**Background**
A supplier of machine drives sells servo axes to builders of packaging, labelling and small handling machines. It needs an AC servo motor with a holding brake and an encoder, made under contract under its own label. Its customers bolt the motor to existing machine plates and plug it into existing drive cables. Volume is 20,000 a year.

**Goals**
- 400 W at 3,000 rpm, 4.5 N m at peak, and up to 6,000 rpm at light load.
- The brake holds 1.3 N m whenever its supply is off.
- The encoder gives 2,500 pulses a turn, an index and commutation signals. Motors interchange without any angle being set.
- A damaged lead can be replaced without touching the winding.
- Bearings last 20,000 hours at rated speed and full shaft load.

**Constraints**
- Mounting face 60 mm square; pilot 50 h7, 3 mm high; four holes for M5 on a 70 mm circle, with the screws fitted from behind.
- Shaft 14 h6, its tip 30 mm from the face; key DIN 6885 5 x 5 x 20; M5 thread in the end.
- Shaft load 245 N radially, 25 mm ahead of the face, and 74 N axially toward the motor.
- At most 145 mm behind the face, and 2.2 kg.
- Supply: a three-phase 220 V servo drive; 24 V ±10% for the brake, at most 10 W.
- Two leads of at least 350 mm, ending in latching plugs of 4.14 mm pitch: 6 ways for power, 15 for signals.
- IP65 without the plugs; 40 °C air, mounted on a metal plate; winding within class F.

The maker is a motor factory with winding, assembly and machine shops. Its usual suppliers cast, mould, press, stamp, extrude, forge, sinter, coat, bend sheet and wire, and build electronics.

---

**What the axis asks for**

400 W at 3,000 rpm (314 rad/s) is 1.27 N m, continuously. The peak is 3.5 times that. The side load acts 25 mm ahead of the face, so it loads the front bearing with more than its own size. The brake has to work with no power, and let go hot at 21.6 V.

**Fitting three machines into 145 mm**

An induction motor has no magnets to age. But a small one gives perhaps 8 kPa of shear at the rotor, so a 32 mm rotor would need 1.27 / (2 x 8,000 x 0.0008 m²) = 99 mm of core. With permanent magnets a 42 mm core needs 19 kPa. The longer core would bring this motor from 130 to 187 mm, so I take magnets.

The brake can sit behind the rear bearing or ahead of it. Behind it, the bearing span falls to about 65 mm and the code disc hangs some 45 mm out on a thin tail. I put the brake between rotor and bearing. The span is then 98.7 mm and the disc runs about 11 mm behind the bearing's middle. Core, brake, bearing and encoder follow each other, and the cover closes at 130 mm.

**Getting copper round the teeth**

Twelve teeth and ten poles suit one short coil on each tooth. In a one-piece core, a winding needle about 2 mm wide must pass down each slot. That takes 1 mm from each coil side, or 5.9 of its 14.9 mm², and copper loss rises from 42 to 70 W. So the core is a toothed star inside a yoke ring, both of 0.35 mm electrical steel. Wound bobbins slide onto the teeth from outside, then the yoke goes over them. The yoke is 2.1 mm thick, enough for half the flux of a 4 mm tooth.

Each coil has 53 turns of 0.45 mm wire. I estimate 0.53 N m an ampere, so 2.4 A at rated torque. Four coils of 0.61 ohm make a phase: 3 x 2.4² x 2.44 = 42 W cold. The wire carries 15 A/mm², which is high. Thermally conductive potting and a shrink fit in the aluminium housing have to carry that heat away.

**A rotor without a preferred position**

Twenty NdFeB magnets sit in two rows on the rotor core. Twelve teeth and ten poles cog every 6 degrees, so the rows stand 3 degrees apart and largely cancel it. The clearance to the stator is 0.4 mm over a 0.15 mm glass wrap. At 6,000 rpm each 3.8 g magnet pulls outward with 22 N, which glue and wrap share.

**Shaft and bearings**

The 14 mm shaft leads to a 15 mm bearing seat, which also carries the seal's lip. With 245 N acting 34 mm ahead of the front bearing's middle, the rear bearing takes 245 x 34 / 98.7 = 84 N and the front one 329 N. The front is a 6202, fixed both ways by shoulders and rings. The rear is a 6900 that floats against a wave washer, because the aluminium body, 70 °C above room temperature, outgrows the equally warm shaft by about 0.08 mm. Both have C3 clearance for their tight shaft seats.

The shaft is C45, ground on its seats. Bending is highest in the 13.6 mm relief groove at the front of the rotor, 87 mm from the rear bearing's middle: 84 x 87 / 249 mm³ = 29 MPa; even trebled for the notch, 88 MPa is far below the steel's endurance of about 250 MPa. At peak torque the output key's flank sees 643 N on 30 mm², or 21 MPa.

**A brake that holds cold and lets go hot**

Six springs at 23.5 N press an armature onto a friction disc with 141 N, at a mean radius of 18 mm. If friction falls to 0.3, one face holds only 0.76 N m. To reach 1.3 N m on one face the springs would need 241 N, more than the magnet can pull when hot. So the disc is clamped between armature and end plate. Two faces hold 2 x 0.3 x 141 x 0.018 = 1.52 N m, and 2.0 N m at the expected 0.4.

The coil is 72 ohm: 8 W at 24 V and 9.7 W at 26.4 V. Hot and at 21.6 V, I estimate 222 N across the 0.2 mm gap and 145 N across 0.28 mm. That leaves little room for wear, about 0.08 mm, so three spacers are ground to suit each disc and armature. How many stops from speed use it up is still to be worked out.

**Reading 2,500 pulses across a running gap**

At 14.5 mm radius, 2,500 lines have a pitch of 0.0364 mm. In 850 nm light their shadow vanishes after 0.0364² / (2 x 0.00085) = 0.78 mm, and the disc needs about 0.8 mm to run clear. A disc of 1,250 lines keeps most of its contrast there, and the receiver doubles the count. That receiver isn't in the model yet; it must fit the 1.8 mm between disc and board with 0.8 mm to spare, and stand the heat there.

Pegs, dowels and a tab on each rotor lamination clock magnets, stator and disc. The largest plays are at the tab and the disc hub's peg: together about half a degree each way, or 2.7 electrical degrees. That costs about 0.1% of torque. So once the disc is glued to its hub with its index in line with the peg, nothing is set on the motor.

**A body in four lengths**

The housing keeps one section over 72 mm, with recessed corners for the M5 screws. As a casting it would need about 1.3 mm of draft a side at 1 degree, half of its 2.5 mm wall. An extrusion needs none. In steel it would add 0.32 kg and bring the motor to 2.2 kg, with nothing left under the limit, so it is 6063. Flange, rear shield and cover have bosses, ribs and cups, and 20,000 a year pays for their dies: A380, with the fits turned afterwards.

O-rings of 1.2 mm cord in 0.95 mm of room seal the three joints at 21% squeeze. Flat gaskets under the outlets are squeezed 20%, down to moulded feet. The shaft seal is FKM, for the heat.

**Leads that unplug inside**

Each lead ends inside the motor in keyed plugs: phases, brake and encoder. The earth core goes to a bare spot on the housing. A ring clamped on the jacket takes the pull, and a rubber bush in the gland seals it. The signal cores have a service loop, so the cover can stand back while they are plugged in.

**Building and opening it**

Coils, yoke and connection board go together first. The housing is shrunk on at 180 °C, where its bore has grown by 0.20 mm against 0.09 mm of interference, and the winding is potted. The balanced rotor goes in with the flange, then the shield with its brake. The rear bearing is pressed on by its inner ring, and encoder, cover and outlets follow.

Four screws open the encoder. The brake comes out only after the rear bearing is pulled, and the potted winding cannot be repaired.

**Check against the brief**

- 400 W, 4.5 N m: to be tested; I estimate 2.4 A, and 8.7 A at the peak, where the iron begins to saturate. The plug's contacts are rated 9 A.
- 6,000 rpm: the winding generates about 192 V of the 220 V; to be tested.
- Brake: met, 1.52 N m at low friction against 1.3. Power is 9.7 W at 26.4 V with the coil at its nominal 72 ohm, a thin margin that a cold coil could use up: 10 W is reached at 69.7 ohm, or about 12 °C. The buyer must name the coldest start, and the winding needs a least resistance to suit; power is then to be tested, like release when hot.
- Encoder: 2,500 pulses, index and commutation by design; signals to be tested across the gap once the receiver is drawn. No setting: met.
- Lead replacement: met, though the encoder's lead comes with a new cover threaded on it. Lead length: met, about 440 mm for the shorter one against 350. Plugs: met, 6 and 15 ways at 4.14 mm, both with latches.
- Bearing life: the front bearing's fatigue life is about 70,000 hours, against 20,000 asked. Grease life in a hot motor may be far shorter; it must be worked out for the bearing's temperature and a grease specified, then tested.
- Mounting face: sizes met, 60 mm square, pilot 50 h7 and 3 mm high, four 5.5 mm holes on 70 mm; access to two screws is not yet free, as told below.
- Shaft: met, 14 h6, tip at 30 mm, key 5 x 5 x 20, M5 in the end. Shaft loads: met, 245 N by the bending sum above, and 74 N through circlips that carry over 1 kN.
- Length: met, 130 of 145 mm. Mass: met, 1.9 of 2.2 kg.
- IP65: to be tested.
- Class F: I estimate 110 °C in the winding and 92 °C on the case; to be tested, with a guard round the motor and without. The case is too hot to touch and can burn a hand, so a 25 mm hot-surface sign is glued to each side of the housing, clear of the power lead that crosses the nameplate. The mounting instructions, still to be written, must demand a perforated guard wherever a hand can reach the motor. The hazard stays open until the buyer has said whether its customers can fit one.

Two details need care. The web between the housing's two plug windows is only 0.8 mm wide; if it tears in milling trials, the two must become one. The cover's rim stands 0.8 mm outside the 60 mm square on three sides. It also narrows the two upper corner recesses, so there the head of an M5 screw has to enter from the side, ahead of the rim. The rim must be cut away in both recesses before release.

design.py (build123d, millimetres) builds the pieces and their assembly, and ends with product, the parts list, where each made piece names the folder of its shop programs. Its other words: bodies: what moves as one, the first standing still; joins: how the copies of a body hold; joints: a tree, each at 0 in the pose drawn; after: joints that move first; loose: taken away before the rest moves; stops: copies that meet at the end of a range; springs: their two ends; cables: drawn only; order: each copy with the way it comes from, and how far; show: about six seconds of the product at work; in_place: wound, tied or threaded where it sits; yearly: how many are made in a year; spec: the ratings, loads, sizes and flows of such a product; drives: what moves each axis; tools: tool points with their payload. Part 1 of 3:

FILE: design.py
"""AC servo motor: 60 mm frame, 400 W, 3,000 rpm, with a spring-applied brake and an encoder of 2,500 pulses a turn.

The motor's own axes: z runs back along the shaft from the mounting face, y points to the nameplate, x to the right.
Turned contours are lists of (diameter, z).
"""

from math import cos, radians, sin, sqrt, tan

from build123d import *


# Body
FRAME = 60
RECESS, RECESS_R, LOBE_R = 10, 5, 2  # corner recesses, for the heads of M5 mounting screws
PLATE_T, PLATE_R = 6.5, 4
FLANGE_L, HOUSING_L, SHIELD_L, COVER_L = 13, 72, 7, 38
Z_SHIELD = FLANGE_L + HOUSING_L
Z_COVER = Z_SHIELD + SHIELD_L
LOBE_X, LOBE_Y = 16, 26  # body and cover screws stand in alternate lobes
HEAD_BORE, HEAD_DEPTH, BODY_THREAD = 6, 3.5, 8  # for the body screws
LEAD_IN = 0.5
STOCK = 0.4  # left on the castings for machining
DRAFT_OUT, DRAFT_IN = 2, 3  # degrees, on the short castings
CAST_R = 0.8  # in the castings' inside corners
FORMER_R = 0.4  # in the inside corners of bobbin and spool; their outside corners have one wall more

# Mounting face of the 60 frame: pilot 50 h7, four holes for M5 on a 70 circle
PILOT_D, PILOT_H = 50, 3
BOLT_CIRCLE, BOLT_HOLE = 70, 5.5
FACE_POCKET = (31, 43, 3.5, 6)  # inner and outer diameter, depth, web between them

# Registers between the body's parts, each sealed by an O-ring
STATOR_SEAT, BORE, SPIGOT_PLAY, SPIGOT_L = 55, 54, 0.04, 4  # the stator stops at the step between the two bores
FLANGE_SPIGOT_D, SPIGOT_D = STATOR_SEAT - SPIGOT_PLAY, BORE - SPIGOT_PLAY
GROOVE_DEPTH, GROOVE_W, GROOVE_AT = 0.95, 1.6, 1.2  # from the bore
FLANGE_GROOVE_D, GROOVE_D = STATOR_SEAT - 2 * GROOVE_DEPTH, BORE - 2 * GROOVE_DEPTH
FLANGE_ORING, SHIELD_ORING = (53, 1.2), (52, 1.2)

# Metric screws: pitch and clearance hole
PITCH = {2: 0.4, 2.5: 0.45, 3: 0.5, 5: 0.8}
CLEARANCE = {2: 2.4, 2.5: 2.9, 3: 3.4}
LOCK_WASHER_T = 0.4

# Dowels, ISO 2338 m6: each is pressed into a reamed hole of one piece and clocks the next by a slip hole or a groove
DOWEL_D, DOWEL_TIGHT, DOWEL_SLIP, DOWEL_ROOM = 2, 0.01, 2.05, 0.5
PEG_L, DOWEL_L, BODY_DOWEL_L = 3, 6, 14
BODY_DOWEL_AT = (-10.5, -27.5)  # through the rear shield into housing and cover
BODY_DOWEL_DEPTH = (BODY_DOWEL_L - SHIELD_L) / 2 + DOWEL_ROOM

# Bearings, seal and rings: bore, outside, width
FRONT_BEARING, REAR_BEARING = (15, 35, 11), (10, 22, 6)  # 6202 and 6900
Z_FRONT_BEARING, Z_REAR_BEARING = 3.5, 104.7
SEAL, SEAL_TIGHT, Z_SEAL = (15, 25, 4), 0.2, -2.8
BORE_RING, BORE_RING_GROOVE = (31, 37, 1.5), 1.6  # DIN 472 35 x 1.5
SHAFT_RING, SHAFT_RING_GROOVE = (14.3, 18.7, 1), 1.1  # DIN 471 15 x 1
WAVE_WASHER, WAVE_T, WAVE_GAP = (17.4, 21.6, 1.2), 0.25, 0.9  # fitted height; it is 2 high when free
Z_COLLAR = Z_FRONT_BEARING + FRONT_BEARING[2]

# Flange
FLANGE_END = 18
FLANGE_WEB_D, FLANGE_RELIEF_D, Z_FLANGE_RELIEF = 23, 30, 2.2  # the opened circlip passes the web
FLANGE_POCKET = (40.6, 49.4, 13.5, 2)  # inner and outer diameter, depth, rib
LOBE_CORE_D, LOBE_CORE_DEPTH = 3, 10
FACE_EDGE, HOLE_EDGE = 0.3, 0.2  # chamfers round the mounting face and its holes

# Stator: twelve teeth on a star inside a yoke ring
SHEET, SHEETS, TEETH = 0.35, 120, 12  # the count is trimmed to the stack's height
STACK = SHEET * SHEETS
Z_STACK = 24
STATOR_BORE, BRIDGE_D, YOKE_BORE, YOKE_D = 33, 33.7, 50.8, STATOR_SEAT + 0.09  # a shrink fit
TOOTH_W, TOOTH_ROOT, TOOTH_END, TOOTH_TIGHT, SHEET_R = 4, 16.85, 25.9, 0.025, 0.2
NOTCH_W = TOOTH_W + 0.1
FIRST_TOOTH = 94  # degrees; the others follow clockwise
YOKE_GROOVE_W, YOKE_GROOVE_DEPTH = 2.1, 0.85  # behind the first tooth, for the stator's peg
Z_STATOR_PEG, STATOR_PEG_SUNK = 26.5, 0.2  # under the nameplate
BOBBIN_IN, BOBBIN_OUT, BOBBIN_WALL, BOBBIN_PLAY, BOBBIN_END_PLAY = 16.9, 24.4, 0.8, 0.05, 0.3
BOBBIN_END, BOBBIN_TUBE = STACK / 2 + 4.5, TOOTH_W / 2 + BOBBIN_PLAY + BOBBIN_WALL  # half length and half width
COIL_IN, COIL_OUT = BOBBIN_IN + BOBBIN_WALL, BOBBIN_OUT - BOBBIN_WALL
LINER_T, LINER_PLAY, LINER_TUCK, LINER_L = 0.13, 0.03, 1.8, STACK + 6
COIL_WIRE = 0.5  # 53 turns of 0.45 wire, 0.513 at most over its enamel, lie in a room that takes 54
PIN_D, PIN_L, PIN_DEPTH, PIN_BOSS = 1, 4.5, 2.4, 2.2
PIN_RADII = (COIL_IN - PIN_BOSS / 2, COIL_OUT + PIN_BOSS / 2)
LINK_BOARD, LINK_HOLE = (30.4, 52.8, 1.2), 1.2
STACK_MIDDLE = Z_STACK + STACK / 2
Z_LINK_BOARD = STACK_MIDDLE + BOBBIN_END + 0.6
POTTING_FROM, POTTING_TO, POTTING_NECK_D, Z_POTTING_NECK = 18.6, 73.4, 29.8, 66.8

# Rotor: ten poles in two skewed rows
POLES, SKEW = 10, 3
CORE_BORE, CORE_D, RIB_W, RIB_H = 14, 25.9, 0.5, 0.5
TAB_W, TAB_H, TAB_PLAY = 4, 0.8, 0.1  # each lamination's tab stands in a groove of the shaft
MAGNET_T, MAGNET_EDGE, MAGNET_ARC, WRAP_T = 3, 2.7, 33.4, 0.15
MAGNET_L = 20.7  # the gap between the rows takes up the stack's tolerance
BALANCE_D, BALANCE_T, BALANCE_HOLE, BALANCE_CIRCLE = 29, 3.5, 2.5, 22

# Shaft: 14 h6 with a DIN 6885 key and M5 in its end
SHAFT_D, SHAFT_OUT, SHAFT_END = 14, 30, 116
Z_SHOULDER = -PILOT_H - 1  # a pulley pushed home stays clear of the pilot and the seal
KEY_W, KEY_L, KEYWAY_DEPTH, Z_KEY = 5, 20, 3, -17
HUB_KEY_W, HUB_KEY_L, HUB_KEYWAY_DEPTH, HUB_KEYWAY_RISE, Z_HUB_KEY = 4, 8, 2.5, 1.8, 75  # DIN 6885, for the brake
KEYWAY_TIGHT, KEYWAY_ROOM = 0.03, 0.2  # P9 in width, and longer than the key
COLLAR_D, NECK_D, TAIL_D, Z_TAIL = 19, 12.4, 8, 111
TAIL_PLAY, TAIL_KEYWAY_DEPTH, TAIL_KEYWAY_L = 0.01, 1.2, 3.2  # open at the end, for the disc hub's peg
TIGHT, BEARING_TIGHT, SLIDING = 0.03, 0.01, 0.03  # on the diameter
RELIEF_W, RELIEF_DEPTH = 1.1, 0.2  # at each ground shoulder
NOSE_THREAD, TAIL_THREAD = 12, 6
CAP_D, CAP_L, CAP_TOP, CAP_GRIP, CAP_DRAFT = 16.6, 26.5, 0.9, 0.2, 0.6
CAP_RIDGE, CAP_RIDGE_W = 10.8, 7.6

# Brake
BRAKE_D, BRAKE_BORE, BRAKE_L, Z_POLE = 48, 13.4, 21.4, 82.8
COIL_GROOVE, BRAKE_THREAD = (25, 38, 17.8), 6.5
BRAKE_GAP, ARMATURE_T, END_PLATE = 0.2, 2.9, (29, 52, 2.4)
LEAD_WAY = 19.6  # from the axis: the end plate's flat and the armature's notch clear the two sockets
DISC_D, DISC_T, LINING_D, LINING_T, DISC_BOSS_D, DISC_BOSS_L = 38.6, 3, 33.4, 0.3, 27.4, 3
SPLINES, SPLINE_ROOT, SPLINE_TIP, SPLINE_W, SPLINE_PLAY = 12, 20, 23, 2.6, 0.12
SPLINE_LEAD, SPLINE_LEAD_L, SPLINE_LAND, SPLINE_DRAFT = 0.7, 1, 0.15, 0.6  # the hub's teeth taper and the disc's bore flares
HUB_BORE, HUB_L, Z_HUB = 12.5, 9, 70
SPACER_D, SPACER_BORE, SPACER_PLAY = 4, 2.6, 0.2
SPACER_L = BRAKE_GAP + ARMATURE_T + DISC_T  # ground to suit the measured disc and armature, which sets the gap to 0.15 - 0.2
BRAKE_SCREW_R, BRAKE_SCREW_ANGLE, COUNTERSINK_D = 21.75, 30, 5.7
SPRINGS, SPRING_R, SPRING_POCKET, SPRING_DEPTH = 6, 21.5, 3.4, 14
SPRING_D, SPRING_WIRE, SPRING_COILS, SPRING_FREE = 3.2, 0.6, 16, 19.2  # 23.5 N each
SPRING_L = SPRING_DEPTH + BRAKE_GAP
LEAD_SLOT_W, LEAD_SLOT_DEPTH, LEAD_NOTCH_W = 6, 3.5, 7
SPOOL, SPOOL_WALL, SPOOL_DRAFT, SPOOL_ARM_T = (25.1, 37.6, 17.4), 0.8, 0.5, 1.2
SPOOL_TUBE = SPOOL[0] + 2 * SPOOL_WALL + 0.2
Z_ARMATURE = Z_POLE - BRAKE_GAP - ARMATURE_T
Z_DISC = Z_ARMATURE - DISC_T
Z_END_PLATE = Z_DISC - END_PLATE[2]
Z_SPOOL = Z_POLE + COIL_GROOVE[2] - SPOOL[2]

# Sockets under the power outlet: size, middle of the underside, and the size of the plug's grip. They open toward +y
PHASE_SOCKET, PHASE_SOCKET_AT, PHASE_GRIP = (10.4, 4.6, 4.2), (4.7, 22.4, Z_LINK_BOARD + LINK_BOARD[2]), (9.6, 7.8, 3.8)
BRAKE_SOCKET, BRAKE_SOCKET_AT, BRAKE_GRIP = (5, 4, 3.2), (0, 23.3, 77.5), (4.6, 7.2, 2.8)
PHASE_TAILS, TAIL_WIRE, TAIL_HOLE = [(-3, 1.3), (3, 1.3), (0, -1.5)], 0.9, 1.1  # U, V and W
SOCKET_WALL, NOSE_L, NOSE_TIGHT, GRIP_R, GRIP_PLAY = 0.6, 3, 0.02, 0.9, 0.3
SPOOL_REACH = BRAKE_SOCKET_AT[1] - BRAKE_SOCKET[1] / 2  # the spool's arm ends at the socket's back

# Rear shield
BRAKE_SEAT_D, BRAKE_SEAT = BRAKE_D + 0.2, Z_POLE + BRAKE_L - Z_SHIELD
SHIELD_WEB, SHIELD_CUP_D, SHIELD_BOSS_D, SHIELD_END, SHIELD_ARM_W = 3.5, 52, 30, 27.8, 6.6
BASE_THREAD = 6
BRAKE_DOWEL_AT, BASE_DOWEL_AT = (SPRING_R, 0), (0, 15)

# Encoder
Z_BASE = Z_SHIELD + SHIELD_END
BASE_D, BASE_BORE, BASE_T, BASE_PILOT_D = 47, 17, 3, REAR_BEARING[1] - SPIGOT_PLAY
BASE_PILOT_L = Z_BASE - Z_REAR_BEARING - REAR_BEARING[2] - WAVE_GAP
POST_R, POST_D, POST_H, POST_THREAD, POST_ANGLE, BASE_SCREW_ANGLE = 20, 4.6, 8, 5.5, 30, 90
DOWEL_POST_ANGLES, BOARD_DOWEL_OUT = (0, 240), 2  # two more posts carry the board's dowels
GUARD = (35, 38.6, 6, 30)  # inner and outer diameter, height, degrees beside each post
TRACK_R, LAMP_D, LAMP_H, LAMP_SEAT = 14.5, 4, 3.5, 2.2
CODE_DISC, CODE_DISC_PLAY = (10, 33, 1), 0.2  # room to centre it by its tracks
DISC_HUB_D, DISC_FLANGE_D, DISC_FLANGE_T, DISC_HUB_L, DISC_HUB_DEPTH, HUB_PEG_AT = 12, 16, 2, 8, 5.5, 3.2
BOARD, BOARD_HOLE = (8, 47, 1.6), 2.2
Z_BOARD = Z_BASE + POST_H
SOCKET_AT, SOCKET, BOARD_GRIP, WAYS, WAY_PITCH = (0, 13.6), (22, 4.05, 4.25), (20, 2.7, 4.15), 15, 1.25  # JST GH, side entry, facing the axis
LAMP_PAD_R, LAMP_PAD_PITCH, LAMP_PAD_HOLE = 21.3, 2, 0.7

# Cover
COVER_DRAFT, COVER_DRAFT_IN, COVER_EDGE_R = 1, 1.6, 0.8
COVER_FLOOR, COVER_FLOOR_R, COVER_ROOM_D = 2.5, 3, 53.2
RIM_H, RIM_L = 0.8, 2
NOTCH_R, NOTCH_DEPTH = 3.4, 3.7

# Outlets and glands
OUTLET_W, OUTLET_L, OUTLET_H, OUTLET_R, OUTLET_EDGE_R, OUTLET_DRAFT = 24, 18, 13.5, 1.2, 0.8, 1
OUTLET_WALL, OUTLET_LAND, OUTLET_STEM, OUTLET_STEM_H = 1.5, 2.9, 2.2, 7.5  # a land narrows to a stem below the screw's head
OUTLET_HEAD_D, OUTLET_HEAD_DEPTH = 4.3, 4
SEALING_WASHER, FOOT_D = (2.1, 4, 0.5), 4.2  # each screw clamps a washer, a land and its foot
POWER_AT, POWER_GLAND_X, POWER_SCREWS = (5, 75.5), 0, [(-7.5, 1.8), (7.5, 1.8)]
SIGNAL_AT, SIGNAL_GLAND_X, SIGNAL_SCREWS = (-5, 119), -5.5, [(7.5, 4.2), (-7.5, -4.2)]
SIGNAL_WINDOW_AT, SIGNAL_WINDOW, WINDOW_R = (0, -2.3), (9, 7), 2.2
POWER_WINDOWS = [((x - POWER_AT[0], POWER_AT[1] - z - socket[2] / 2), (grip[0] + 2 * GRIP_PLAY, grip[2] + 2 * GRIP_PLAY))  # middle and size, one over each socket
                 for (x, _, z), socket, grip in ((PHASE_SOCKET_AT, PHASE_SOCKET, PHASE_GRIP), (BRAKE_SOCKET_AT, BRAKE_SOCKET, BRAKE_GRIP))]
OUTLET_THREAD, OUTLET_DRILL = 4.8, 5.6
EARTH_AT, EARTH_SPOT_D, EARTH_SPOT_DEPTH, LUG_T, LUG_REACH = (6.4, -3.6), 6.5, 0.2, 0.5, 4.5  # the spot face is left bare
GASKET_T, GASKET_SQUEEZED, GASKET_W = 1, 0.8, 2.3
GROMMET_WALL, GROMMET_L = 0.8, 4.4
GLAND_Z, GLAND_THREAD, GLAND_PITCH, GLAND_L, GLAND_BORE = 6.5, 10, 1, 5, 6  # M10 x 1
GLAND_RELIEF_D, GLAND_RELIEF_W, GLAND_RELIEF_AT, NUT_THREAD = 8.6, 1.5, 0.4, 6
NUT_D, NUT_L, NUT_END, NUT_GAP, NUT_EDGE_R = 13.6, 8.8, 1.2, 0.5, 1
FLUTES, FLUTE_D, FLUTE_DEPTH, FLUTE_FROM = 30, 3, 0.1, 1.8
CABLE_D = 5.5
GLAND_BUSH, PULL_STOP = (CABLE_D - 0.2, 8.4, 3.8), (CABLE_D, 7, 2)  # the stop is clamped on the jacket, inside the outlet
JACKET_IN = OUTLET_WALL + 0.2 + PULL_STOP[2]  # the jacket ends so far inside the outlet's face
LABEL, LABEL_T, Z_LABEL = (31, 33), 0.2, 34.5
HOT_SIGN = 25  # the side of its triangle

PLUG_PITCH, TOWER, TOWER_L, PLUG_RIM, PLUG_SUNK = 4.14, 3.7, 9.5, 1.4, 3
POWER_PLUG_L, SIGNAL_PLUG_L = 11, 14
CONTACT_D, CONTACT_L, CONTACT_BACK = 2.2, 16, 8
POWER_WAYS, SIGNAL_WAYS = (2, 3), (5, 3)
PLUG_H = 19
BOOT_W, BOOT_L, BOOT_NECK_D, BOOT_NECK_L, BOOT_TAPER_L = 15.5, 25.5, 12, 9, 8
BOOT_TIGHT = 0.08
SHELL_W, SHELL_L, SHELL_NECK_W, SHELL_NECK_L, SHELL_NECK_H, SHELL_STEP = 28, 20.5, 20.5, 8.5, 12, 2.5
SHELL_SCREW_X, SHELL_SCREW_Y, SHELL_SEAT = 6, 5.5, 4.2
PLUG_COLLAR = 1.2  # caught in a groove of the back shell
POWER_PLUG_AT, SIGNAL_PLUG_AT, PLUG_TURN = (111.5, 12), (138, 26.5), 5

LOW, HIGH = (Align.CENTER, Align.CENTER, Align.MIN), (Align.CENTER, Align.CENTER, Align.MAX)


def polar(r, angle):
    return r * cos(radians(angle)), r * sin(radians(angle))


def round_about(r, count, first=0):
    return [polar(r, first + 360 * k / count) for k in range(count)]


def pinwheel(x, y):
    return [(x, y), (-y, x), (-x, -y), (y, -x)]


def at_z(points, z):
    return [(x, y, z) for x, y in points]


BODY_SCREWS, COVER_SCREWS = pinwheel(-LOBE_X, LOBE_Y), pinwheel(LOBE_X, LOBE_Y)
MOUNTING_HOLES = round_about(BOLT_CIRCLE / 2, 4, 45)
BRAKE_SCREWS, SPRING_PLACES = round_about(BRAKE_SCREW_R, 3, BRAKE_SCREW_ANGLE), round_about(SPRING_R, SPRINGS)
BASE_SCREWS, POSTS = round_about(POST_R, 3, BASE_SCREW_ANGLE), round_about(POST_R, 3, POST_ANGLE)
TOOTH_ANGLES = [FIRST_TOOTH - 360 * k / TEETH for k in range(TEETH)]
DOWEL_POSTS = [polar(POST_R, angle) for angle in DOWEL_POST_ANGLES]
PHASE_HOLES = [(PHASE_SOCKET_AT[0] + x, PHASE_SOCKET_AT[1] + y) for x, y in PHASE_TAILS]
BALANCE_HOLES = round_about(BALANCE_CIRCLE / 2, POLES)
LAMP_PADS = [(-LAMP_PAD_R, side * LAMP_PAD_PITCH / 2) for side in (-1, 1)]

# Seats of the outlets: x to the right, y toward the shaft end, z out of the face
HOUSING_SEAT = Location((POWER_AT[0], FRAME / 2, POWER_AT[1] - FLANGE_L), (-90, 0, 0))
COVER_SEAT = Location((SIGNAL_AT[0], FRAME / 2 - (SIGNAL_AT[1] - Z_COVER) * tan(radians(COVER_DRAFT)), SIGNAL_AT[1] - Z_COVER), (COVER_DRAFT - 90, 0, 0))
STATOR_PEG_SEAT = Location((polar(STATOR_SEAT / 2, FIRST_TOOTH)[0], FRAME / 2, Z_STATOR_PEG - FLANGE_L), (-90, 0, 0))
HUB_PEG_SEAT = Location((DISC_HUB_D / 2, 0, HUB_PEG_AT), (0, 90, 0))


def spigot(d, groove, root, length):
    """A register with its O-ring groove, from the shoulder to the tip."""
    way = 1 if length > 0 else -1
    near, far = root + way * GROOVE_AT, root + way * (GROOVE_AT + GROOVE_W)
    return [(d, root), (d, near), (groove, near), (groove, far), (d, far), (d, root + length - way * LEAD_IN), (d - 2 * LEAD_IN, root + length)]


def mouth(d, z, way, size=LEAD_IN):
    """The chamfered mouth of a bore that runs from z in the direction of way."""
    return [(d + 2 * size, z), (d, z + way * size)]


SWING = 90  # clears the corners of the square
FLANGE_SEAL_BORE = [*mouth(SEAL[1], -PILOT_H, 1), (SEAL[1], Z_SEAL + SEAL[2]), (FLANGE_WEB_D, Z_SEAL + SEAL[2])]
FLANGE_PILOT = [(PILOT_D - 2 * LEAD_IN, -PILOT_H), (PILOT_D, LEAD_IN - PILOT_H), (PILOT_D, 0)]
FLANGE_SPIGOT = spigot(FLANGE_SPIGOT_D, FLANGE_GROOVE_D, FLANGE_L, FLANGE_END - FLANGE_L)
FLANGE_BEARING_BORE = [*mouth(FRONT_BEARING[1], FLANGE_END, -1), (FRONT_BEARING[1], Z_FRONT_BEARING), (FLANGE_RELIEF_D, Z_FRONT_BEARING), (FLANGE_RELIEF_D, Z_FLANGE_RELIEF), (FLANGE_WEB_D, Z_FLANGE_RELIEF)]
STOP_AT = Z_STACK + STACK - FLANGE_L
HOUSING_BORE = [*mouth(STATOR_SEAT, 0, 1), (STATOR_SEAT, STOP_AT), (BORE, STOP_AT), *mouth(BORE, HOUSING_L, -1)[::-1]]
SHIELD_FRONT_SPIGOT, SHIELD_REAR_SPIGOT = spigot(SPIGOT_D, GROOVE_D, 0, -SPIGOT_L), spigot(SPIGOT_D, GROOVE_D, SHIELD_L, SPIGOT_L)
STEP_EDGE, SHOULDER_EDGE = 0.3, 0.15
SHIELD_BRAKE_BORE = [*mouth(BRAKE_SEAT_D, -SPIGOT_L, 1), (BRAKE_SEAT_D, BRAKE_SEAT), (REAR_BEARING[1], BRAKE_SEAT)]
SHIELD_BEARING_MOUTH = mouth(REAR_BEARING[1], SHIELD_END, -1, STEP_EDGE)
COVER_BORE = [*mouth(BORE, 0, 1), (BORE, SPIGOT_L + LEAD_IN)]
BASE_PILOT = [(BASE_PILOT_D - 2 * STEP_EDGE, -BASE_PILOT_L), (BASE_PILOT_D, STEP_EDGE - BASE_PILOT_L), (BASE_PILOT_D, 0)]

# The shaft's steps, each from the collar outward: diameter, shoulder, end
Z_CORE_SEAT = Z_STACK - BALANCE_T
FRONT_STEPS = [(FRONT_BEARING[0] + BEARING_TIGHT, Z_COLLAR, Z_SHOULDER), (SHAFT_D, Z_SHOULDER, -SHAFT_OUT)]
REAR_STEPS = [(CORE_BORE + TIGHT, Z_CORE_SEAT, Z_HUB), (HUB_BORE - SLIDING, Z_HUB, Z_ARMATURE), (NECK_D, Z_ARMATURE, Z_REAR_BEARING), (REAR_BEARING[0] + BEARING_TIGHT, Z_REAR_BEARING, Z_TAIL), (TAIL_D - TAIL_PLAY, Z_TAIL, SHAFT_END)]
# Keyways: floor from the axis, middle, length and width. The laminations' groove runs out over the brake's shoulder
KEYWAYS = [(SHAFT_D / 2 - KEYWAY_DEPTH, Z_KEY, KEY_L + KEYWAY_ROOM, KEY_W - KEYWAY_TIGHT), (CORE_BORE / 2 - TAB_H - TAB_PLAY, (Z_STACK + Z_HUB) / 2, Z_HUB - Z_STACK + TAB_W, TAB_W),
           (HUB_BORE / 2 - HUB_KEYWAY_DEPTH, Z_HUB_KEY, HUB_KEY_L + KEYWAY_ROOM, HUB_KEY_W - KEYWAY_TIGHT), (TAIL_D / 2 - TAIL_KEYWAY_DEPTH, SHAFT_END, 2 * TAIL_KEYWAY_L, DOWEL_SLIP)]
RELIEFS = [(d, shoulder, 1 if end > shoulder else -1) for d, shoulder, end in FRONT_STEPS + REAR_STEPS if d != NECK_D]


def shaft_steps(steps):
    """The contour of one half of the shaft, from its end to the collar."""
    points = []
    for d, shoulder, end in steps[::-1]:
        way = 1 if end > shoulder else -1
        edge = LEAD_IN if not points else SHOULDER_EDGE if end in (Z_SHOULDER, Z_REAR_BEARING) else min(STEP_EDGE, (d - points[-1][0]) / 2)
        points += [(d - 2 * edge, end), (d, end - way * edge), (d, shoulder)]
    points += [(COLLAR_D - 2 * STEP_EDGE, shoulder), (COLLAR_D, shoulder - way * STEP_EDGE)]
    return [p for p, before in zip(points, [(0, 0), *points]) if abs(p[0] - before[0]) + abs(p[1] - before[1]) > 1e-6]


DISC_HUB_OUTSIDE = [(DISC_HUB_D - 2 * STEP_EDGE, 0), (DISC_HUB_D, STEP_EDGE), (DISC_HUB_D, DISC_HUB_L - CODE_DISC[2] - DISC_FLANGE_T), (DISC_FLANGE_D, DISC_HUB_L - CODE_DISC[2] - DISC_FLANGE_T),
                    (DISC_FLANGE_D, DISC_HUB_L - CODE_DISC[2]), (CODE_DISC[0] - CODE_DISC_PLAY, DISC_HUB_L - CODE_DISC[2]), (CODE_DISC[0] - CODE_DISC_PLAY, DISC_HUB_L - STEP_EDGE), (CODE_DISC[0] - CODE_DISC_PLAY - 2 * STEP_EDGE, DISC_HUB_L)]


# Sketches

def half_section(contour):
    """The face inside a closed turned contour."""
    with BuildSketch(Plane.XZ) as section:
        with BuildLine():
            Polyline(*[(d / 2, z) for d, z in contour], close=True)
        make_face()
    return section.sketch


def body_section(z=0):
    """The square with its four recessed corners."""
    with BuildSketch(Plane.XY.offset(z)) as section:
        Rectangle(FRAME, FRAME)
        with GridLocations(FRAME, FRAME, 2, 2):
            RectangleRounded(2 * RECESS, 2 * RECESS, RECESS_R, mode=Mode.SUBTRACT)
        fillet([v for v in section.vertices() if max(abs(v.X), abs(v.Y)) > FRAME / 2 - 0.01], LOBE_R)
    return section.sketch


def sectors(z, inner, outer, web, count, first, corner):
    """A ring of pockets between radial webs."""
    with BuildSketch(Plane.XY.offset(z)) as pockets:
        Circle(outer / 2)
        Circle(inner / 2, mode=Mode.SUBTRACT)
        with PolarLocations(outer / 2, count, first):
            Rectangle(outer - inner + 4, web, mode=Mode.SUBTRACT)
        fillet(pockets.vertices(), corner)
    return pockets.sketch


def spline_section(play=0.0, z=0):
    with BuildSketch(Plane.XY.offset(z)) as section:
        Circle(SPLINE_ROOT / 2 + play)
        with PolarLocations(SPLINE_ROOT / 2, SPLINES):
            RectangleRounded(SPLINE_TIP - SPLINE_ROOT + 2 * play, SPLINE_W + 2 * play, 0.5 + play)
    return section.sketch


def ring(bore, outside, width):
    with BuildPart() as part:
        Cylinder(outside / 2, width, align=LOW)
        Hole(bore / 2)
    return part.part


def core_drill(d):
    return round(d - PITCH[d], 2)


def slope(depth, angle):
    """What a drafted wall adds to a diameter."""
    return 2 * depth * tan(radians(angle))


def rim(part, z, d):
    """The round edge at z whose diameter is nearest to d."""
    edges = part.edges().filter_by(GeomType.CIRCLE).filter_by_position(Axis.Z, z - 0.01, z + 0.01)
    return min(edges, key=lambda edge: abs(2 * edge.radius - d))


# Body

def flange_casting():
    front, back = -PILOT_H - STOCK, FLANGE_END + STOCK
    with BuildPart() as casting:
        with BuildSketch(Plane.XY.offset(PLATE_T)):
            RectangleRounded(FRAME, FRAME, PLATE_R)
        extrude(amount=-PLATE_T - STOCK, taper=DRAFT_OUT)
        extrude(body_section(PLATE_T), FLANGE_L + STOCK - PLATE_T, taper=DRAFT_OUT)
        revolve(half_section([(0, front), (PILOT_D + 2 * STOCK, front), (PILOT_D + 2 * STOCK + slope(PILOT_H, DRAFT_IN), -STOCK), (0, -STOCK)]))
        revolve(half_section([(0, back), (FLANGE_SPIGOT_D + 2 * STOCK, back), (FLANGE_SPIGOT_D + 2 * STOCK + slope(FLANGE_END - FLANGE_L, DRAFT_IN), FLANGE_L + STOCK), (0, FLANGE_L + STOCK)]))
        seal, web, seat = SEAL[1] - STOCK, FLANGE_WEB_D - 2 * STOCK, FRONT_BEARING[1] - STOCK
        revolve(half_section([(0, front), (seal, front), (seal - slope(SEAL[2], 5), Z_SEAL + SEAL[2] - STOCK), (web - 0.3, Z_SEAL + SEAL[2] - STOCK), (web, Z_FLANGE_RELIEF + STOCK),
                              (FLANGE_RELIEF_D - 3 * STOCK, Z_FLANGE_RELIEF + STOCK), (FLANGE_RELIEF_D - 2 * STOCK, Z_FRONT_BEARING + STOCK),
                              (seat - slope(FLANGE_END - Z_FRONT_BEARING, 2.5), Z_FRONT_BEARING + STOCK), (seat, back), (0, back)]), mode=Mode.SUBTRACT)
        corners = (-STOCK, PILOT_D), (FLANGE_L + STOCK, FLANGE_SPIGOT_D), (Z_SEAL + SEAL[2] - STOCK, seal), (Z_FLANGE_RELIEF + STOCK, FLANGE_RELIEF_D), (Z_FRONT_BEARING + STOCK, seat)
        fillet([rim(casting, z, d) for z, d in corners], CAST_R)
        # Pockets in the pilot, and between the ribs behind
        inner, outer, depth, web = FACE_POCKET
        extrude(sectors(front, inner, outer, web, 4, 45, 2.5), depth + STOCK, taper=5, mode=Mode.SUBTRACT)
        fillet(casting.edges().filter_by_position(Axis.Z, depth - PILOT_H - 0.01, depth - PILOT_H + 0.01), CAST_R)
        inner, outer, depth, rib = FLANGE_POCKET
        extrude(sectors(back, inner, outer, rib, 8, 0, 1.9), -depth - STOCK, taper=DRAFT_IN, mode=Mode.SUBTRACT)
        fillet(casting.edges().filter_by_position(Axis.Z, FLANGE_END - depth - 0.01, FLANGE_END - depth + 0.01), CAST_R)
        with Locations(*at_z(BODY_SCREWS + COVER_SCREWS, FLANGE_L + STOCK)):
            Cone((LOBE_CORE_D - slope(LOBE_CORE_DEPTH, 2)) / 2, LOBE_CORE_D / 2, LOBE_CORE_DEPTH, align=HIGH, mode=Mode.SUBTRACT)
    return casting.part


def mounting_face(flange):
    return flange.faces().filter_by(Plane.XY).filter_by_position(Axis.Z, -0.01, 0.01).sort_by(SortBy.AREA)[-1]


def make_flange():
    with BuildPart() as flange:
        add(flange_casting())
        revolve(half_section([*FLANGE_SEAL_BORE[::-1], *FLANGE_PILOT, (SWING, 0), (SWING, FLANGE_L), *FLANGE_SPIGOT, *FLANGE_BEARING_BORE]), mode=Mode.INTERSECT)
        with Locations((0, 0, Z_COLLAR)):
            Cylinder(BORE_RING[1] / 2, BORE_RING_GROOVE, align=LOW, mode=Mode.SUBTRACT)
        with Locations(*MOUNTING_HOLES):
            Hole(BOLT_HOLE / 2)
        with Locations(*[Location(p, (180, 0, 0)) for p in at_z(BODY_SCREWS, 0)]):
            CounterBoreHole(CLEARANCE[3] / 2, HEAD_BORE / 2, HEAD_DEPTH)
        chamfer(mounting_face(flange).outer_wire().edges(), FACE_EDGE)
        chamfer([wire.edge() for wire in mounting_face(flange).inner_wires() if wire.length < PILOT_D], HOLE_EDGE)
    return flange.part


def make_housing():
    with BuildPart() as housing:
        extrude(body_section(), HOUSING_L)
        with Locations(*at_z(BODY_SCREWS, 0), *at_z(BODY_SCREWS, HOUSING_L)):
            Hole(3 / 2, BODY_THREAD)
            Hole(core_drill(3) / 2, BODY_THREAD + 3 * PITCH[3])
        revolve(half_section([(0, 0), *HOUSING_BORE, (0, HOUSING_L)]), mode=Mode.SUBTRACT)
        with Locations((*BODY_DOWEL_AT, HOUSING_L)):
            Hole(DOWEL_SLIP / 2, BODY_DOWEL_DEPTH)
        with Locations(STATOR_PEG_SEAT):
            Hole(DOWEL_D / 2, RECESS)
        # Under the power outlet: the windows for the two plugs, its two screws and the earth screw
        with BuildSketch(Plane(HOUSING_SEAT)):
            for middle, size in POWER_WINDOWS:
                with Locations(middle):
                    RectangleRounded(*size, GRIP_R + GRIP_PLAY)
        extrude(amount=-RECESS, mode=Mode.SUBTRACT)
        with Locations(*[HOUSING_SEAT * Pos(*p) for p in POWER_SCREWS]):
            Hole(2 / 2, OUTLET_THREAD)
            Hole(core_drill(2) / 2, RECESS)
        with Locations(HOUSING_SEAT * Pos(*EARTH_AT)):
            CounterBoreHole(3 / 2, EARTH_SPOT_D / 2, EARTH_SPOT_DEPTH, RECESS)
    return housing.part


def rear_shield_casting():
    front, brim, web, back = -SPIGOT_L - STOCK, SHIELD_L + SPIGOT_L, BRAKE_SEAT + SHIELD_WEB, SHIELD_END + STOCK
    tip, root = SPIGOT_D + 2 * STOCK, SPIGOT_D + 2 * STOCK + slope(SPIGOT_L, DRAFT_IN)
    with BuildPart() as casting:
        extrude(body_section(-STOCK), SHIELD_L + 2 * STOCK, taper=DRAFT_OUT)
        revolve(half_section([(0, front), (tip, front), (root, -STOCK), (root, SHIELD_L + STOCK), (tip, brim), (SHIELD_CUP_D, brim), (SHIELD_CUP_D - slope(web - brim, DRAFT_IN), web), (0, web)]))
        # The bearing's boss, with three arms for the encoder
        with BuildSketch(Plane.XY.offset(web)) as boss:
            Circle(SHIELD_BOSS_D / 2)
            with PolarLocations(POST_R / 2, 3, BASE_SCREW_ANGLE):
                SlotCenterToCenter(POST_R, SHIELD_ARM_W)
            fillet([v for v in boss.vertices() if abs(sqrt(v.X ** 2 + v.Y ** 2) - SHIELD_BOSS_D / 2) < 0.01 and abs(v.Y) > 0.01], 1.5)
        extrude(amount=back - web, taper=DRAFT_OUT)
        fillet([e for e in casting.edges().filter_by_position(Axis.Z, web - 0.01, web + 0.01) if e.length < 100], CAST_R)
        seat, bore = BRAKE_SEAT_D - STOCK, REAR_BEARING[1] - STOCK
        revolve(half_section([(0, front), (seat, front), (seat - slope(BRAKE_SEAT + SPIGOT_L, 2.5), BRAKE_SEAT - STOCK),
                              (bore - slope(SHIELD_END - BRAKE_SEAT, DRAFT_IN), BRAKE_SEAT - STOCK), (bore, back), (0, back)]), mode=Mode.SUBTRACT)
        fillet([rim(casting, z, d) for z, d in ((-STOCK, root), (SHIELD_L + STOCK, root), (BRAKE_SEAT - STOCK, seat))], CAST_R)
    return casting.part


def make_rear_shield():
    with BuildPart() as shield:
        add(rear_shield_casting())
        tip = SHIELD_REAR_SPIGOT[-1][0]
        revolve(half_section([*SHIELD_BRAKE_BORE, *SHIELD_BEARING_MOUTH[::-1], (tip, SHIELD_END), *SHIELD_REAR_SPIGOT[::-1], (SWING, SHIELD_L), (SWING, 0), *SHIELD_FRONT_SPIGOT]), mode=Mode.INTERSECT)
        with Locations(*at_z(BODY_SCREWS, SHIELD_L)):
            CounterBoreHole(CLEARANCE[3] / 2, HEAD_BORE / 2, HEAD_DEPTH)
        with Locations(*COVER_SCREWS):
            Hole(3 / 2)
        with Locations(*BRAKE_SCREWS):
            Hole(CLEARANCE[2.5] / 2)
        with Locations(*at_z(BASE_SCREWS, SHIELD_END)):
            Hole(2.5 / 2, BASE_THREAD)
            Hole(core_drill(2.5) / 2, BASE_THREAD + 3 * PITCH[2.5])
        with Locations(BODY_DOWEL_AT, BRAKE_DOWEL_AT):
            Hole(DOWEL_D / 2)
        with Locations((*BASE_DOWEL_AT, SHIELD_END)):
            Hole(DOWEL_SLIP / 2, DOWEL_L - BASE_T + DOWEL_ROOM)
    return shield.part


def cover_casting():
    depth = COVER_L - COVER_FLOOR
    with BuildPart() as casting:
        extrude(body_section(-STOCK), COVER_L + STOCK, taper=COVER_DRAFT)
        fillet(casting.edges().group_by(Axis.Z)[-1], COVER_EDGE_R)
        with BuildSketch(Plane.XY.offset(-STOCK)):
            offset(body_section(), RIM_H)
            with Locations((0, RECESS - FRAME / 2)):
                Rectangle(2 * FRAME, FRAME, align=(Align.CENTER, Align.MAX), mode=Mode.SUBTRACT)
        extrude(amount=RIM_L + STOCK, taper=DRAFT_OUT)
        with BuildSketch(Plane.XY.offset(-STOCK)):
            Circle(COVER_ROOM_D / 2)
        extrude(amount=depth + STOCK, taper=COVER_DRAFT_IN, mode=Mode.SUBTRACT)
        fillet(casting.edges().filter_by_position(Axis.Z, depth - 0.01, depth + 0.01), COVER_FLOOR_R)
        # Notches for the heads of its four screws
        with BuildSketch(Plane.XY.offset(COVER_L - NOTCH_DEPTH)):
            with PolarLocations(0, 4):
                with Locations((LOBE_X - NOTCH_R, LOBE_Y - NOTCH_R)):
                    RectangleRounded(15, 15, NOTCH_R, align=Align.MIN)
        extrude(amount=NOTCH_DEPTH + 1, taper=-5, mode=Mode.SUBTRACT)
    return casting.part


def make_cover():
    with BuildPart() as cover:
        add(cover_casting())
        revolve(half_section([(0, -1), (SWING, -1), (SWING, 0), *COVER_BORE, (0, COVER_BORE[-1][1])]), mode=Mode.SUBTRACT)
        with Locations(*COVER_SCREWS):
            Hole(CLEARANCE[3] / 2)
        with Locations(BODY_DOWEL_AT):
            Cylinder(DOWEL_SLIP / 2, BODY_DOWEL_DEPTH, align=LOW, mode=Mode.SUBTRACT)
        # Under the encoder outlet: the window for the cores, and its two screws
        with BuildSketch(Plane(COVER_SEAT).offset(1)):
            with Locations(SIGNAL_WINDOW_AT):
                RectangleRounded(*SIGNAL_WINDOW, WINDOW_R)
        extrude(amount=-RECESS, mode=Mode.SUBTRACT)
        with Locations(*[COVER_SEAT * Pos(*p) for p in SIGNAL_SCREWS]):
            Hole(2 / 2, OUTLET_THREAD)
            Hole(core_drill(2) / 2, OUTLET_DRILL)
    return cover.part


def make_nameplate():
    with BuildPart() as plate:
        with BuildSketch():
            RectangleRounded(*LABEL, 0.5)
        extrude(amount=LABEL_T)
    return plate.part


def make_hot_sign():
    """A triangle that points to +y."""
    with BuildPart() as sign:
        with BuildSketch() as outline:
            Polygon(*round_about(HOT_SIGN / sqrt(3), 3, 90), align=None)
            fillet(outline.vertices(), 0.5)
        extrude(amount=LABEL_T)
    return sign.part


# Stator

def make_star_lamination():
    corners = []
    for k in range(TEETH):
        turn = Rot(0, 0, 360 * k / TEETH)
        tooth = [(TOOTH_ROOT, -TOOTH_W / 2), (TOOTH_END, -TOOTH_W / 2), (TOOTH_END, TOOTH_W / 2), (TOOTH_ROOT, TOOTH_W / 2), polar(BRIDGE_D / 2, 180 / TEETH)]
        corners += [(turn * Pos(*p)).position for p in tooth]
    with BuildPart() as star:
        with BuildSketch() as outline:
            Polygon(*corners, align=None)
            fillet([v for v in outline.vertices() if BRIDGE_D / 2 + 0.01 < sqrt(v.X ** 2 + v.Y ** 2) < TOOTH_END], SHEET_R)
            fillet([v for v in outline.vertices() if sqrt(v.X ** 2 + v.Y ** 2) > TOOTH_END], SHEET_R)
            Circle(STATOR_BORE / 2, mode=Mode.SUBTRACT)
        extrude(amount=SHEET)
    return star.part


def yoke_notches():
    with BuildSketch() as notches:
        with PolarLocations(TOOTH_END - TOOTH_TIGHT - 1, TEETH):
            RectangleRounded(2, NOTCH_W, SHEET_R)
    return notches.sketch


def yoke_outline():
    with BuildSketch() as outline:
        Circle(YOKE_D / 2)
        with Locations((YOKE_D / 2, 0)):
            RectangleRounded(2 * YOKE_GROOVE_DEPTH, YOKE_GROOVE_W, SHEET_R, mode=Mode.SUBTRACT)
    return outline.sketch


def make_yoke_lamination():
    with BuildPart() as yoke:
        extrude(yoke_outline(), SHEET)
        Hole(YOKE_BORE / 2)
        extrude(yoke_notches(), SHEET, mode=Mode.SUBTRACT)
    return yoke.part


def half_slot(x, inset=LINER_PLAY + LINER_T):
    """At radius x, from the tooth's middle to a line that lies so far inside the slot's middle: the liner's inner face."""
    return x * tan(radians(180 / TEETH)) - inset / cos(radians(180 / TEETH))


def round_tooth(x, half):
    """A section round the tooth at radius x, of that half width."""
    grown = half - TOOTH_W / 2 - BOBBIN_PLAY
    with BuildSketch(Plane.YZ.offset(x)) as section:
        RectangleRounded(2 * half, STACK + 2 * (BOBBIN_END_PLAY + grown), FORMER_R + grown)
    return section.sketch


def tube_edges(part, half, *radii):
    """The edges that run round the tooth at those radii, within that half width."""
    end = STACK / 2 + BOBBIN_END_PLAY + half - TOOTH_W / 2
    return [e for x in radii for e in part.edges().filter_by_position(Axis.X, x - 0.01, x + 0.01) if abs(e.center().Y) < half + 0.01 and abs(e.center().Z) < end]


def make_bobbin():
    window = TOOTH_W / 2 + BOBBIN_PLAY
    with BuildPart() as bobbin:
        extrude(round_tooth(BOBBIN_IN, BOBBIN_TUBE), BOBBIN_OUT - BOBBIN_IN)
        for x in (BOBBIN_IN, COIL_OUT):
            with BuildSketch(Plane.YZ.offset(x)):
                RectangleRounded(2 * half_slot(x), 2 * BOBBIN_END, 2)
            extrude(amount=BOBBIN_WALL)
        fillet(tube_edges(bobbin, BOBBIN_TUBE, COIL_IN, COIL_OUT), FORMER_R)
        extrude(round_tooth(BOBBIN_IN, window), BOBBIN_OUT - BOBBIN_IN, mode=Mode.SUBTRACT)
        fillet(tube_edges(bobbin, window, BOBBIN_IN, BOBBIN_OUT), FORMER_R + BOBBIN_WALL)
        with Locations(*[(r, 0, BOBBIN_END) for r in PIN_RADII]):
            Box(PIN_BOSS, PIN_BOSS, PIN_DEPTH + BOBBIN_WALL, align=HIGH)
            Hole(PIN_D / 2, PIN_DEPTH)
    return bobbin.part


def make_coil():
    top = BOBBIN_END + COIL_WIRE / 2
    with BuildPart() as coil:
        loft([round_tooth(x, half_slot(x)) for x in (COIL_IN, COIL_OUT)])
        extrude(round_tooth(COIL_IN, BOBBIN_TUBE), COIL_OUT - COIL_IN, mode=Mode.SUBTRACT)
        fillet(tube_edges(coil, BOBBIN_TUBE, COIL_IN, COIL_OUT), FORMER_R)
        # The two ends of the wire climb over the flanges to the pins
        for x, pin in ((COIL_IN + COIL_WIRE, PIN_RADII[0] + PIN_D / 2), (COIL_OUT - COIL_WIRE, PIN_RADII[1] - PIN_D / 2)):
            with Locations((x, 0, top + COIL_WIRE / 2)):
                Box(COIL_WIRE, COIL_WIRE, 3.5, align=HIGH)
            with Locations(((x + pin) / 2, 0, top)):
                Box(abs(x - pin), COIL_WIRE, COIL_WIRE)
    return coil.part


def make_slot_liner():
    """Covers one side of a coil, and is folded in behind both flanges."""
    inner, outer = BOBBIN_IN - LINER_T, BOBBIN_OUT + LINER_T
    with BuildPart() as liner:
        with BuildSketch() as section:
            tucks = [half_slot(x) - LINER_TUCK for x in (BOBBIN_IN, BOBBIN_OUT)]
            Polygon((inner, tucks[0]), (BOBBIN_IN, tucks[0]), (BOBBIN_IN, half_slot(BOBBIN_IN)), (BOBBIN_OUT, half_slot(BOBBIN_OUT)), (BOBBIN_OUT, tucks[1]),
                    (outer, tucks[1]), (outer, half_slot(outer, LINER_PLAY)), (inner, half_slot(inner, LINER_PLAY)), align=None)
            fillet(section.vertices().sort_by(Axis.Y)[-1], LINER_T)
        extrude(amount=LINER_L / 2, both=True)
    return liner.part


def make_potting():
    """Poured in the housing round a mandrel."""
    back = Z_STACK + STACK
    with BuildPart() as potting:
        revolve(half_section([(STATOR_BORE, POTTING_FROM), (STATOR_SEAT, POTTING_FROM), (STATOR_SEAT, Z_STACK), (STATOR_BORE, Z_STACK)]))
        revolve(half_section([(STATOR_BORE, back), (BORE, back), (BORE, POTTING_TO), (POTTING_NECK_D, POTTING_TO), (POTTING_NECK_D, Z_POTTING_NECK), (STATOR_BORE, Z_POTTING_NECK)]))
        with Locations((0, 0, STACK_MIDDLE)), PolarLocations((BOBBIN_OUT + YOKE_BORE / 2) / 2, TEETH, FIRST_TOOTH), Locations((0, TOOTH_W / 2 + 1)):
            Box(0.4, 1, STACK)
        with BuildSketch(Plane.XY.offset(STACK_MIDDLE - BOBBIN_END)):
            for x, mode in ((BOBBIN_OUT + LINER_T, Mode.ADD), (BOBBIN_IN - LINER_T, Mode.SUBTRACT)):
                RegularPolygon(x, TEETH, major_radius=False, rotation=FIRST_TOOTH + 180 / TEETH, mode=mode)
        extrude(amount=Z_LINK_BOARD - STACK_MIDDLE + BOBBIN_END, mode=Mode.SUBTRACT)
        with Locations((0, 0, Z_LINK_BOARD)):
            add(ring(*LINK_BOARD), mode=Mode.SUBTRACT)
        for r in PIN_RADII:
            with Locations((0, 0, STACK_MIDDLE + BOBBIN_END - PIN_DEPTH - BOBBIN_WALL)), PolarLocations(r, TEETH, FIRST_TOOTH):
                Box(PIN_BOSS, PIN_BOSS, PIN_DEPTH + BOBBIN_WALL, align=LOW, mode=Mode.SUBTRACT)
                Cylinder(PIN_D / 2, BOBBIN_WALL + PIN_L, align=LOW, mode=Mode.SUBTRACT)
        with Locations(Pos(*PHASE_SOCKET_AT) * Pos(0, -PHASE_SOCKET[1] / 2)):  # a blanking plug keeps the way to the socket open
            Box(PHASE_SOCKET[0], RECESS, PHASE_SOCKET[2], align=(Align.CENTER, Align.MIN, Align.MIN), mode=Mode.SUBTRACT)
    return potting.part


def make_terminal_pin():
    with BuildPart() as pin:
        Cylinder(PIN_D / 2, PIN_L, align=LOW)
        chamfer(pin.edges().group_by(Axis.Z)[-1], 0.15)
    return pin.part


def make_connection_board():
    with BuildPart() as board:
        add(ring(*LINK_BOARD))
        with Locations(*[polar(r, a) for r in PIN_RADII for a in TOOTH_ANGLES]):
            Hole(LINK_HOLE / 2)
        with Locations(*PHASE_HOLES):
            Hole(TAIL_HOLE / 2)
    return board.part


# Rotor

def make_shaft():
    with BuildPart() as shaft:
        revolve(half_section([(0, -SHAFT_OUT), *shaft_steps(FRONT_STEPS), *shaft_steps(REAR_STEPS)[::-1], (0, SHAFT_END)]))
        grooves = [(d - 2 * RELIEF_DEPTH, z, z + way * RELIEF_W) for d, z, way in RELIEFS] + [(SHAFT_RING[0], Z_FRONT_BEARING, Z_FRONT_BEARING - SHAFT_RING_GROOVE)]
        for d, a, b in grooves:
            revolve(half_section([(d, a), (d, b), (d + 2, b), (d + 2, a)]), mode=Mode.SUBTRACT)
        for floor, z, length, width in KEYWAYS:
            with BuildSketch(Plane.YZ.offset(floor)):
                with Locations((0, z)):
                    SlotOverall(length, width, rotation=90)
            extrude(amount=width, mode=Mode.SUBTRACT)
        for place, d, depth in ((Location((0, 0, -SHAFT_OUT), (180, 0, 0)), 5, NOSE_THREAD), (Location((0, 0, SHAFT_END)), 3, TAIL_THREAD)):
            with Locations(place):
                CounterSinkHole(d / 2, d / 2 + LEAD_IN, depth, 90)
                Hole(core_drill(d) / 2, depth + 3 * PITCH[d])
    return shaft.part

def make_rotor_lamination():
    """Its poles stand half the skew off the tab, so the second row is the same piece turned over."""
    with BuildPart() as lamination:
        with BuildSketch():
            Circle(CORE_D / 2)
            with PolarLocations(CORE_D / 2, POLES, 180 / POLES - SKEW / 2):
                RectangleRounded(2 * RIB_H, RIB_W, SHEET_R)
            Circle(CORE_BORE / 2, mode=Mode.SUBTRACT)
            with Locations((CORE_BORE / 2, 0)):
                RectangleRounded(2 * TAB_H, TAB_W - TAB_PLAY / 2, SHEET_R)
        extrude(amount=SHEET)
    return lamination.part


def make_magnet():
    r, half = CORE_D / 2, MAGNET_ARC / 2
    with BuildPart() as magnet:
        with BuildSketch():
            with BuildLine():
                ThreePointArc(polar(r, -half), (r, 0), polar(r, half))
                Line(polar(r, half), polar(r + MAGNET_EDGE, half))
                ThreePointArc(polar(r + MAGNET_EDGE, half), (r + MAGNET_T, 0), polar(r + MAGNET_EDGE, -half))
                Line(polar(r + MAGNET_EDGE, -half), polar(r, -half))
            make_face()
        extrude(amount=MAGNET_L)
    return magnet.part


def make_magnet_wrap():
    return ring(CORE_D + 2 * MAGNET_T, CORE_D + 2 * MAGNET_T + 2 * WRAP_T, STACK)


def make_balance_ring():
    with BuildPart() as balance:
        add(ring(CORE_BORE, BALANCE_D, BALANCE_T))
        chamfer(rim(balance, 0, CORE_BORE), STEP_EDGE)
        with Locations(*BALANCE_HOLES):
            Hole(BALANCE_HOLE / 2)
    return balance.part


def make_key(width, length):
    """DIN 6885 A"""
    with BuildPart() as key:
        with BuildSketch():
            SlotOverall(length, width)
        extrude(amount=width)
        chamfer(key.edges().group_by(Axis.Z)[0] + key.edges().group_by(Axis.Z)[-1], STEP_EDGE)
    return key.part


def keyed_post(d, ridge, width, length):
    """A drafted round with a ridge for the key."""
    with BuildPart() as post:
        with BuildSketch() as section:
            Circle(d / 2)
            with Locations((ridge / 2, 0)):
                RectangleRounded(ridge, width, (width - KEY_W + 0.4) / 2)
            fillet([v for v in section.vertices() if 0.01 < v.X < d / 2], 0.6)
        extrude(amount=length)
        draft(post.faces().filter_by(lambda f: abs(f.normal_at().Z) < 0.01), Plane.XY, CAP_DRAFT)
    return post.part


def make_shaft_cap():
    """Stands on its mouth; it grips the shaft toward its closed end."""
    depth = CAP_L - CAP_TOP
    with BuildPart() as cap:
        add(keyed_post(CAP_D, CAP_RIDGE, CAP_RIDGE_W, CAP_L))
        fillet(cap.edges().group_by(Axis.Z)[-1], 0.8)
        add(keyed_post(SHAFT_D + slope(depth, CAP_DRAFT) - CAP_GRIP, SHAFT_D / 2 - KEYWAY_DEPTH + KEY_W + 0.5, KEY_W + 0.6, depth), mode=Mode.SUBTRACT)
    return cap.part


# Brake

def make_brake_body():
    """Its pole face is z = 0."""
    inner, outer, depth = COIL_GROOVE
    with BuildPart() as body:
        add(ring(BRAKE_BORE, BRAKE_D, BRAKE_L))
        chamfer(body.edges().group_by(Axis.Z)[-1], LEAD_IN)
        revolve(half_section([(inner, 0), (outer, 0), (outer, depth), (inner, depth)]), mode=Mode.SUBTRACT)
        with Locations(*SPRING_PLACES):
            Hole(SPRING_POCKET / 2, SPRING_DEPTH)
        with Locations(*at_z(BRAKE_SCREWS, 0), *at_z(BRAKE_SCREWS, BRAKE_L)):
            Hole(2.5 / 2, BRAKE_THREAD)
            Hole(core_drill(2.5) / 2, BRAKE_THREAD + 3 * PITCH[2.5])
        with Locations((0, (BRAKE_D + outer) / 4, 0)):
            Box(LEAD_SLOT_W, 8, LEAD_SLOT_DEPTH, align=LOW, mode=Mode.SUBTRACT)
        with Locations((*BRAKE_DOWEL_AT, BRAKE_L)):
            Hole(DOWEL_SLIP / 2, DOWEL_L - SHIELD_WEB + DOWEL_ROOM)
    return body.part


def make_brake_spool():
    """An arm leaves its front flange through the body's slot, where the coil's resin holds it, and carries the socket."""
    bore, outside, width = SPOOL
    with BuildPart() as spool:
        revolve(half_section([(bore + slope(width, SPOOL_DRAFT), 0), (outside, 0), (outside, SPOOL_WALL), (SPOOL_TUBE, SPOOL_WALL), (SPOOL_TUBE, width - SPOOL_WALL),
                              (outside, width - SPOOL_WALL), (outside, width), (bore, width)]))
        fillet([rim(spool, z, SPOOL_TUBE) for z in (SPOOL_WALL, width - SPOOL_WALL)], FORMER_R)
        fillet([rim(spool, z, bore) for z in (0, width)], FORMER_R + SPOOL_WALL)
        with Locations((0, SPOOL_REACH, 0)):
            Box(BRAKE_SOCKET[0], SPOOL_REACH - outside / 2 + 1, SPOOL_WALL, align=(Align.CENTER, Align.MAX, Align.MIN))
        with BuildSketch():
            with Locations((0, SPOOL_REACH - SPOOL_ARM_T / 2)):
                Rectangle(BRAKE_SOCKET[0], SPOOL_ARM_T)
        extrude(amount=BRAKE_SOCKET_AT[2] - Z_SPOOL, taper=SPOOL_DRAFT)
        fillet(spool.edges().filter_by(Axis.X).filter_by_position(Axis.Z, -0.01, 0.01).sort_by(Axis.Y)[0], FORMER_R)
    return spool.part


def make_brake_coil():
    with BuildPart() as coil:
        add(ring(SPOOL_TUBE, SPOOL[1] - 0.4, SPOOL[2] - 2 * SPOOL_WALL))
        fillet(coil.edges().filter_by(GeomType.CIRCLE).group_by(SortBy.RADIUS)[0], FORMER_R)
    return coil.part


def make_brake_spring():
    return ring(SPRING_D - 2 * SPRING_WIRE, SPRING_D, SPRING_L)


def make_armature():
    with BuildPart() as armature:
        with BuildSketch() as outline:
            Circle(BRAKE_D / 2)
            with PolarLocations(BRAKE_SCREW_R + 3, 3, BRAKE_SCREW_ANGLE):
                SlotCenterToCenter(6, SPACER_D + SPACER_PLAY, mode=Mode.SUBTRACT)
            with Locations((0, LEAD_WAY + 5)):
                RectangleRounded(LEAD_NOTCH_W, 10, 1.5, mode=Mode.SUBTRACT)
            fillet([v for v in outline.vertices() if sqrt(v.X ** 2 + v.Y ** 2) > BRAKE_D / 2 - 0.01 and abs(v.Y) > 0.01], 1.25)
            Circle(BRAKE_BORE / 2, mode=Mode.SUBTRACT)
        extrude(amount=ARMATURE_T)
    return armature.part


def end_plate_outline():
    with BuildSketch() as outline:
        Circle(END_PLATE[1] / 2)
        with Locations((0, LEAD_WAY)):
            Rectangle(FRAME, FRAME, align=(Align.CENTER, Align.MIN), mode=Mode.SUBTRACT)
        fillet([v for v in outline.vertices() if v.Y > 1], 3)
    return outline.sketch


def make_end_plate():
    """Its countersinks face +z."""
    with BuildPart() as plate:
        extrude(end_plate_outline(), END_PLATE[2])
        Hole(END_PLATE[0] / 2)
        with Locations(*at_z(BRAKE_SCREWS, END_PLATE[2])):
            CounterSinkHole(CLEARANCE[2.5] / 2, COUNTERSINK_D / 2, counter_sink_angle=90)
    return plate.part


def disc_splines():
    """The room for the hub: drafted, and flared at the boss's end."""
    back = DISC_T - LINING_T
    throat = SPLINE_PLAY + slope(back + DISC_BOSS_L - SPLINE_LEAD_L, SPLINE_DRAFT) / 2
    with BuildPart() as room:
        loft([spline_section(SPLINE_PLAY + SPLINE_LEAD, -DISC_BOSS_L), spline_section(throat, SPLINE_LEAD_L - DISC_BOSS_L), spline_section(SPLINE_PLAY, back)], ruled=True)
    return room.part


def make_friction_disc(stock=0.0):
    """Its boss meets the hub before the rear shield's spigot enters the housing."""
    front, back = -stock, DISC_T + stock
    with BuildPart() as disc:
        revolve(half_section([(0, -DISC_BOSS_L), (DISC_BOSS_D, -DISC_BOSS_L), (DISC_BOSS_D + slope(DISC_BOSS_L, DRAFT_OUT), LINING_T), (LINING_D - 1, LINING_T), (LINING_D, 0),
                              *[(LINING_D, front)] * bool(stock), (DISC_D, front), (DISC_D, back), *[(LINING_D, back)] * bool(stock), (LINING_D, DISC_T), (LINING_D - 1, DISC_T - LINING_T), (0, DISC_T - LINING_T)]))
        add(disc_splines(), mode=Mode.SUBTRACT)
    return disc.part


def hub_keyway():
    with BuildSketch() as keyway:
        RectangleRounded(HUB_BORE / 2 + HUB_KEYWAY_RISE, HUB_KEY_W + SLIDING, 0.25, align=(Align.MIN, Align.CENTER))
    return keyway.sketch


def hub_blank():
    """The splines, tapered toward the brake; a land at the foot of the taper spares the punch a feather edge."""
    with BuildPart() as blank:
        extrude(spline_section(), HUB_L - SPLINE_LEAD_L)
        Cylinder(SPLINE_ROOT / 2 - SPLINE_LAND, HUB_L, align=LOW)
        with BuildPart(mode=Mode.PRIVATE) as tip:
            for z, inset in ((HUB_L - SPLINE_LEAD_L, SPLINE_LAND), (HUB_L, SPLINE_LAND + SPLINE_LEAD)):
                with BuildSketch(Plane.XY.offset(z)):
                    with Locations((SPLINE_TIP / 2 - inset, 0)):
                        RectangleRounded(SPLINE_TIP - SPLINE_ROOT - inset, SPLINE_W - 2 * inset, 0.35, align=(Align.MAX, Align.CENTER))
            loft()
        with PolarLocations(0, SPLINES):
            add(tip.part)
    return blank.part


def make_brake_hub():
    with BuildPart() as hub:
        add(hub_blank())
        extrude(hub_keyway(), HUB_L, mode=Mode.SUBTRACT)
        with Locations(Rot(180, 0, 0)):
            CounterSinkHole(HUB_BORE / 2, HUB_BORE / 2 + STEP_EDGE, counter_sink_angle=90)
    return hub.part


def make_spacer():
    return ring(SPACER_BORE, SPACER_D, SPACER_L)
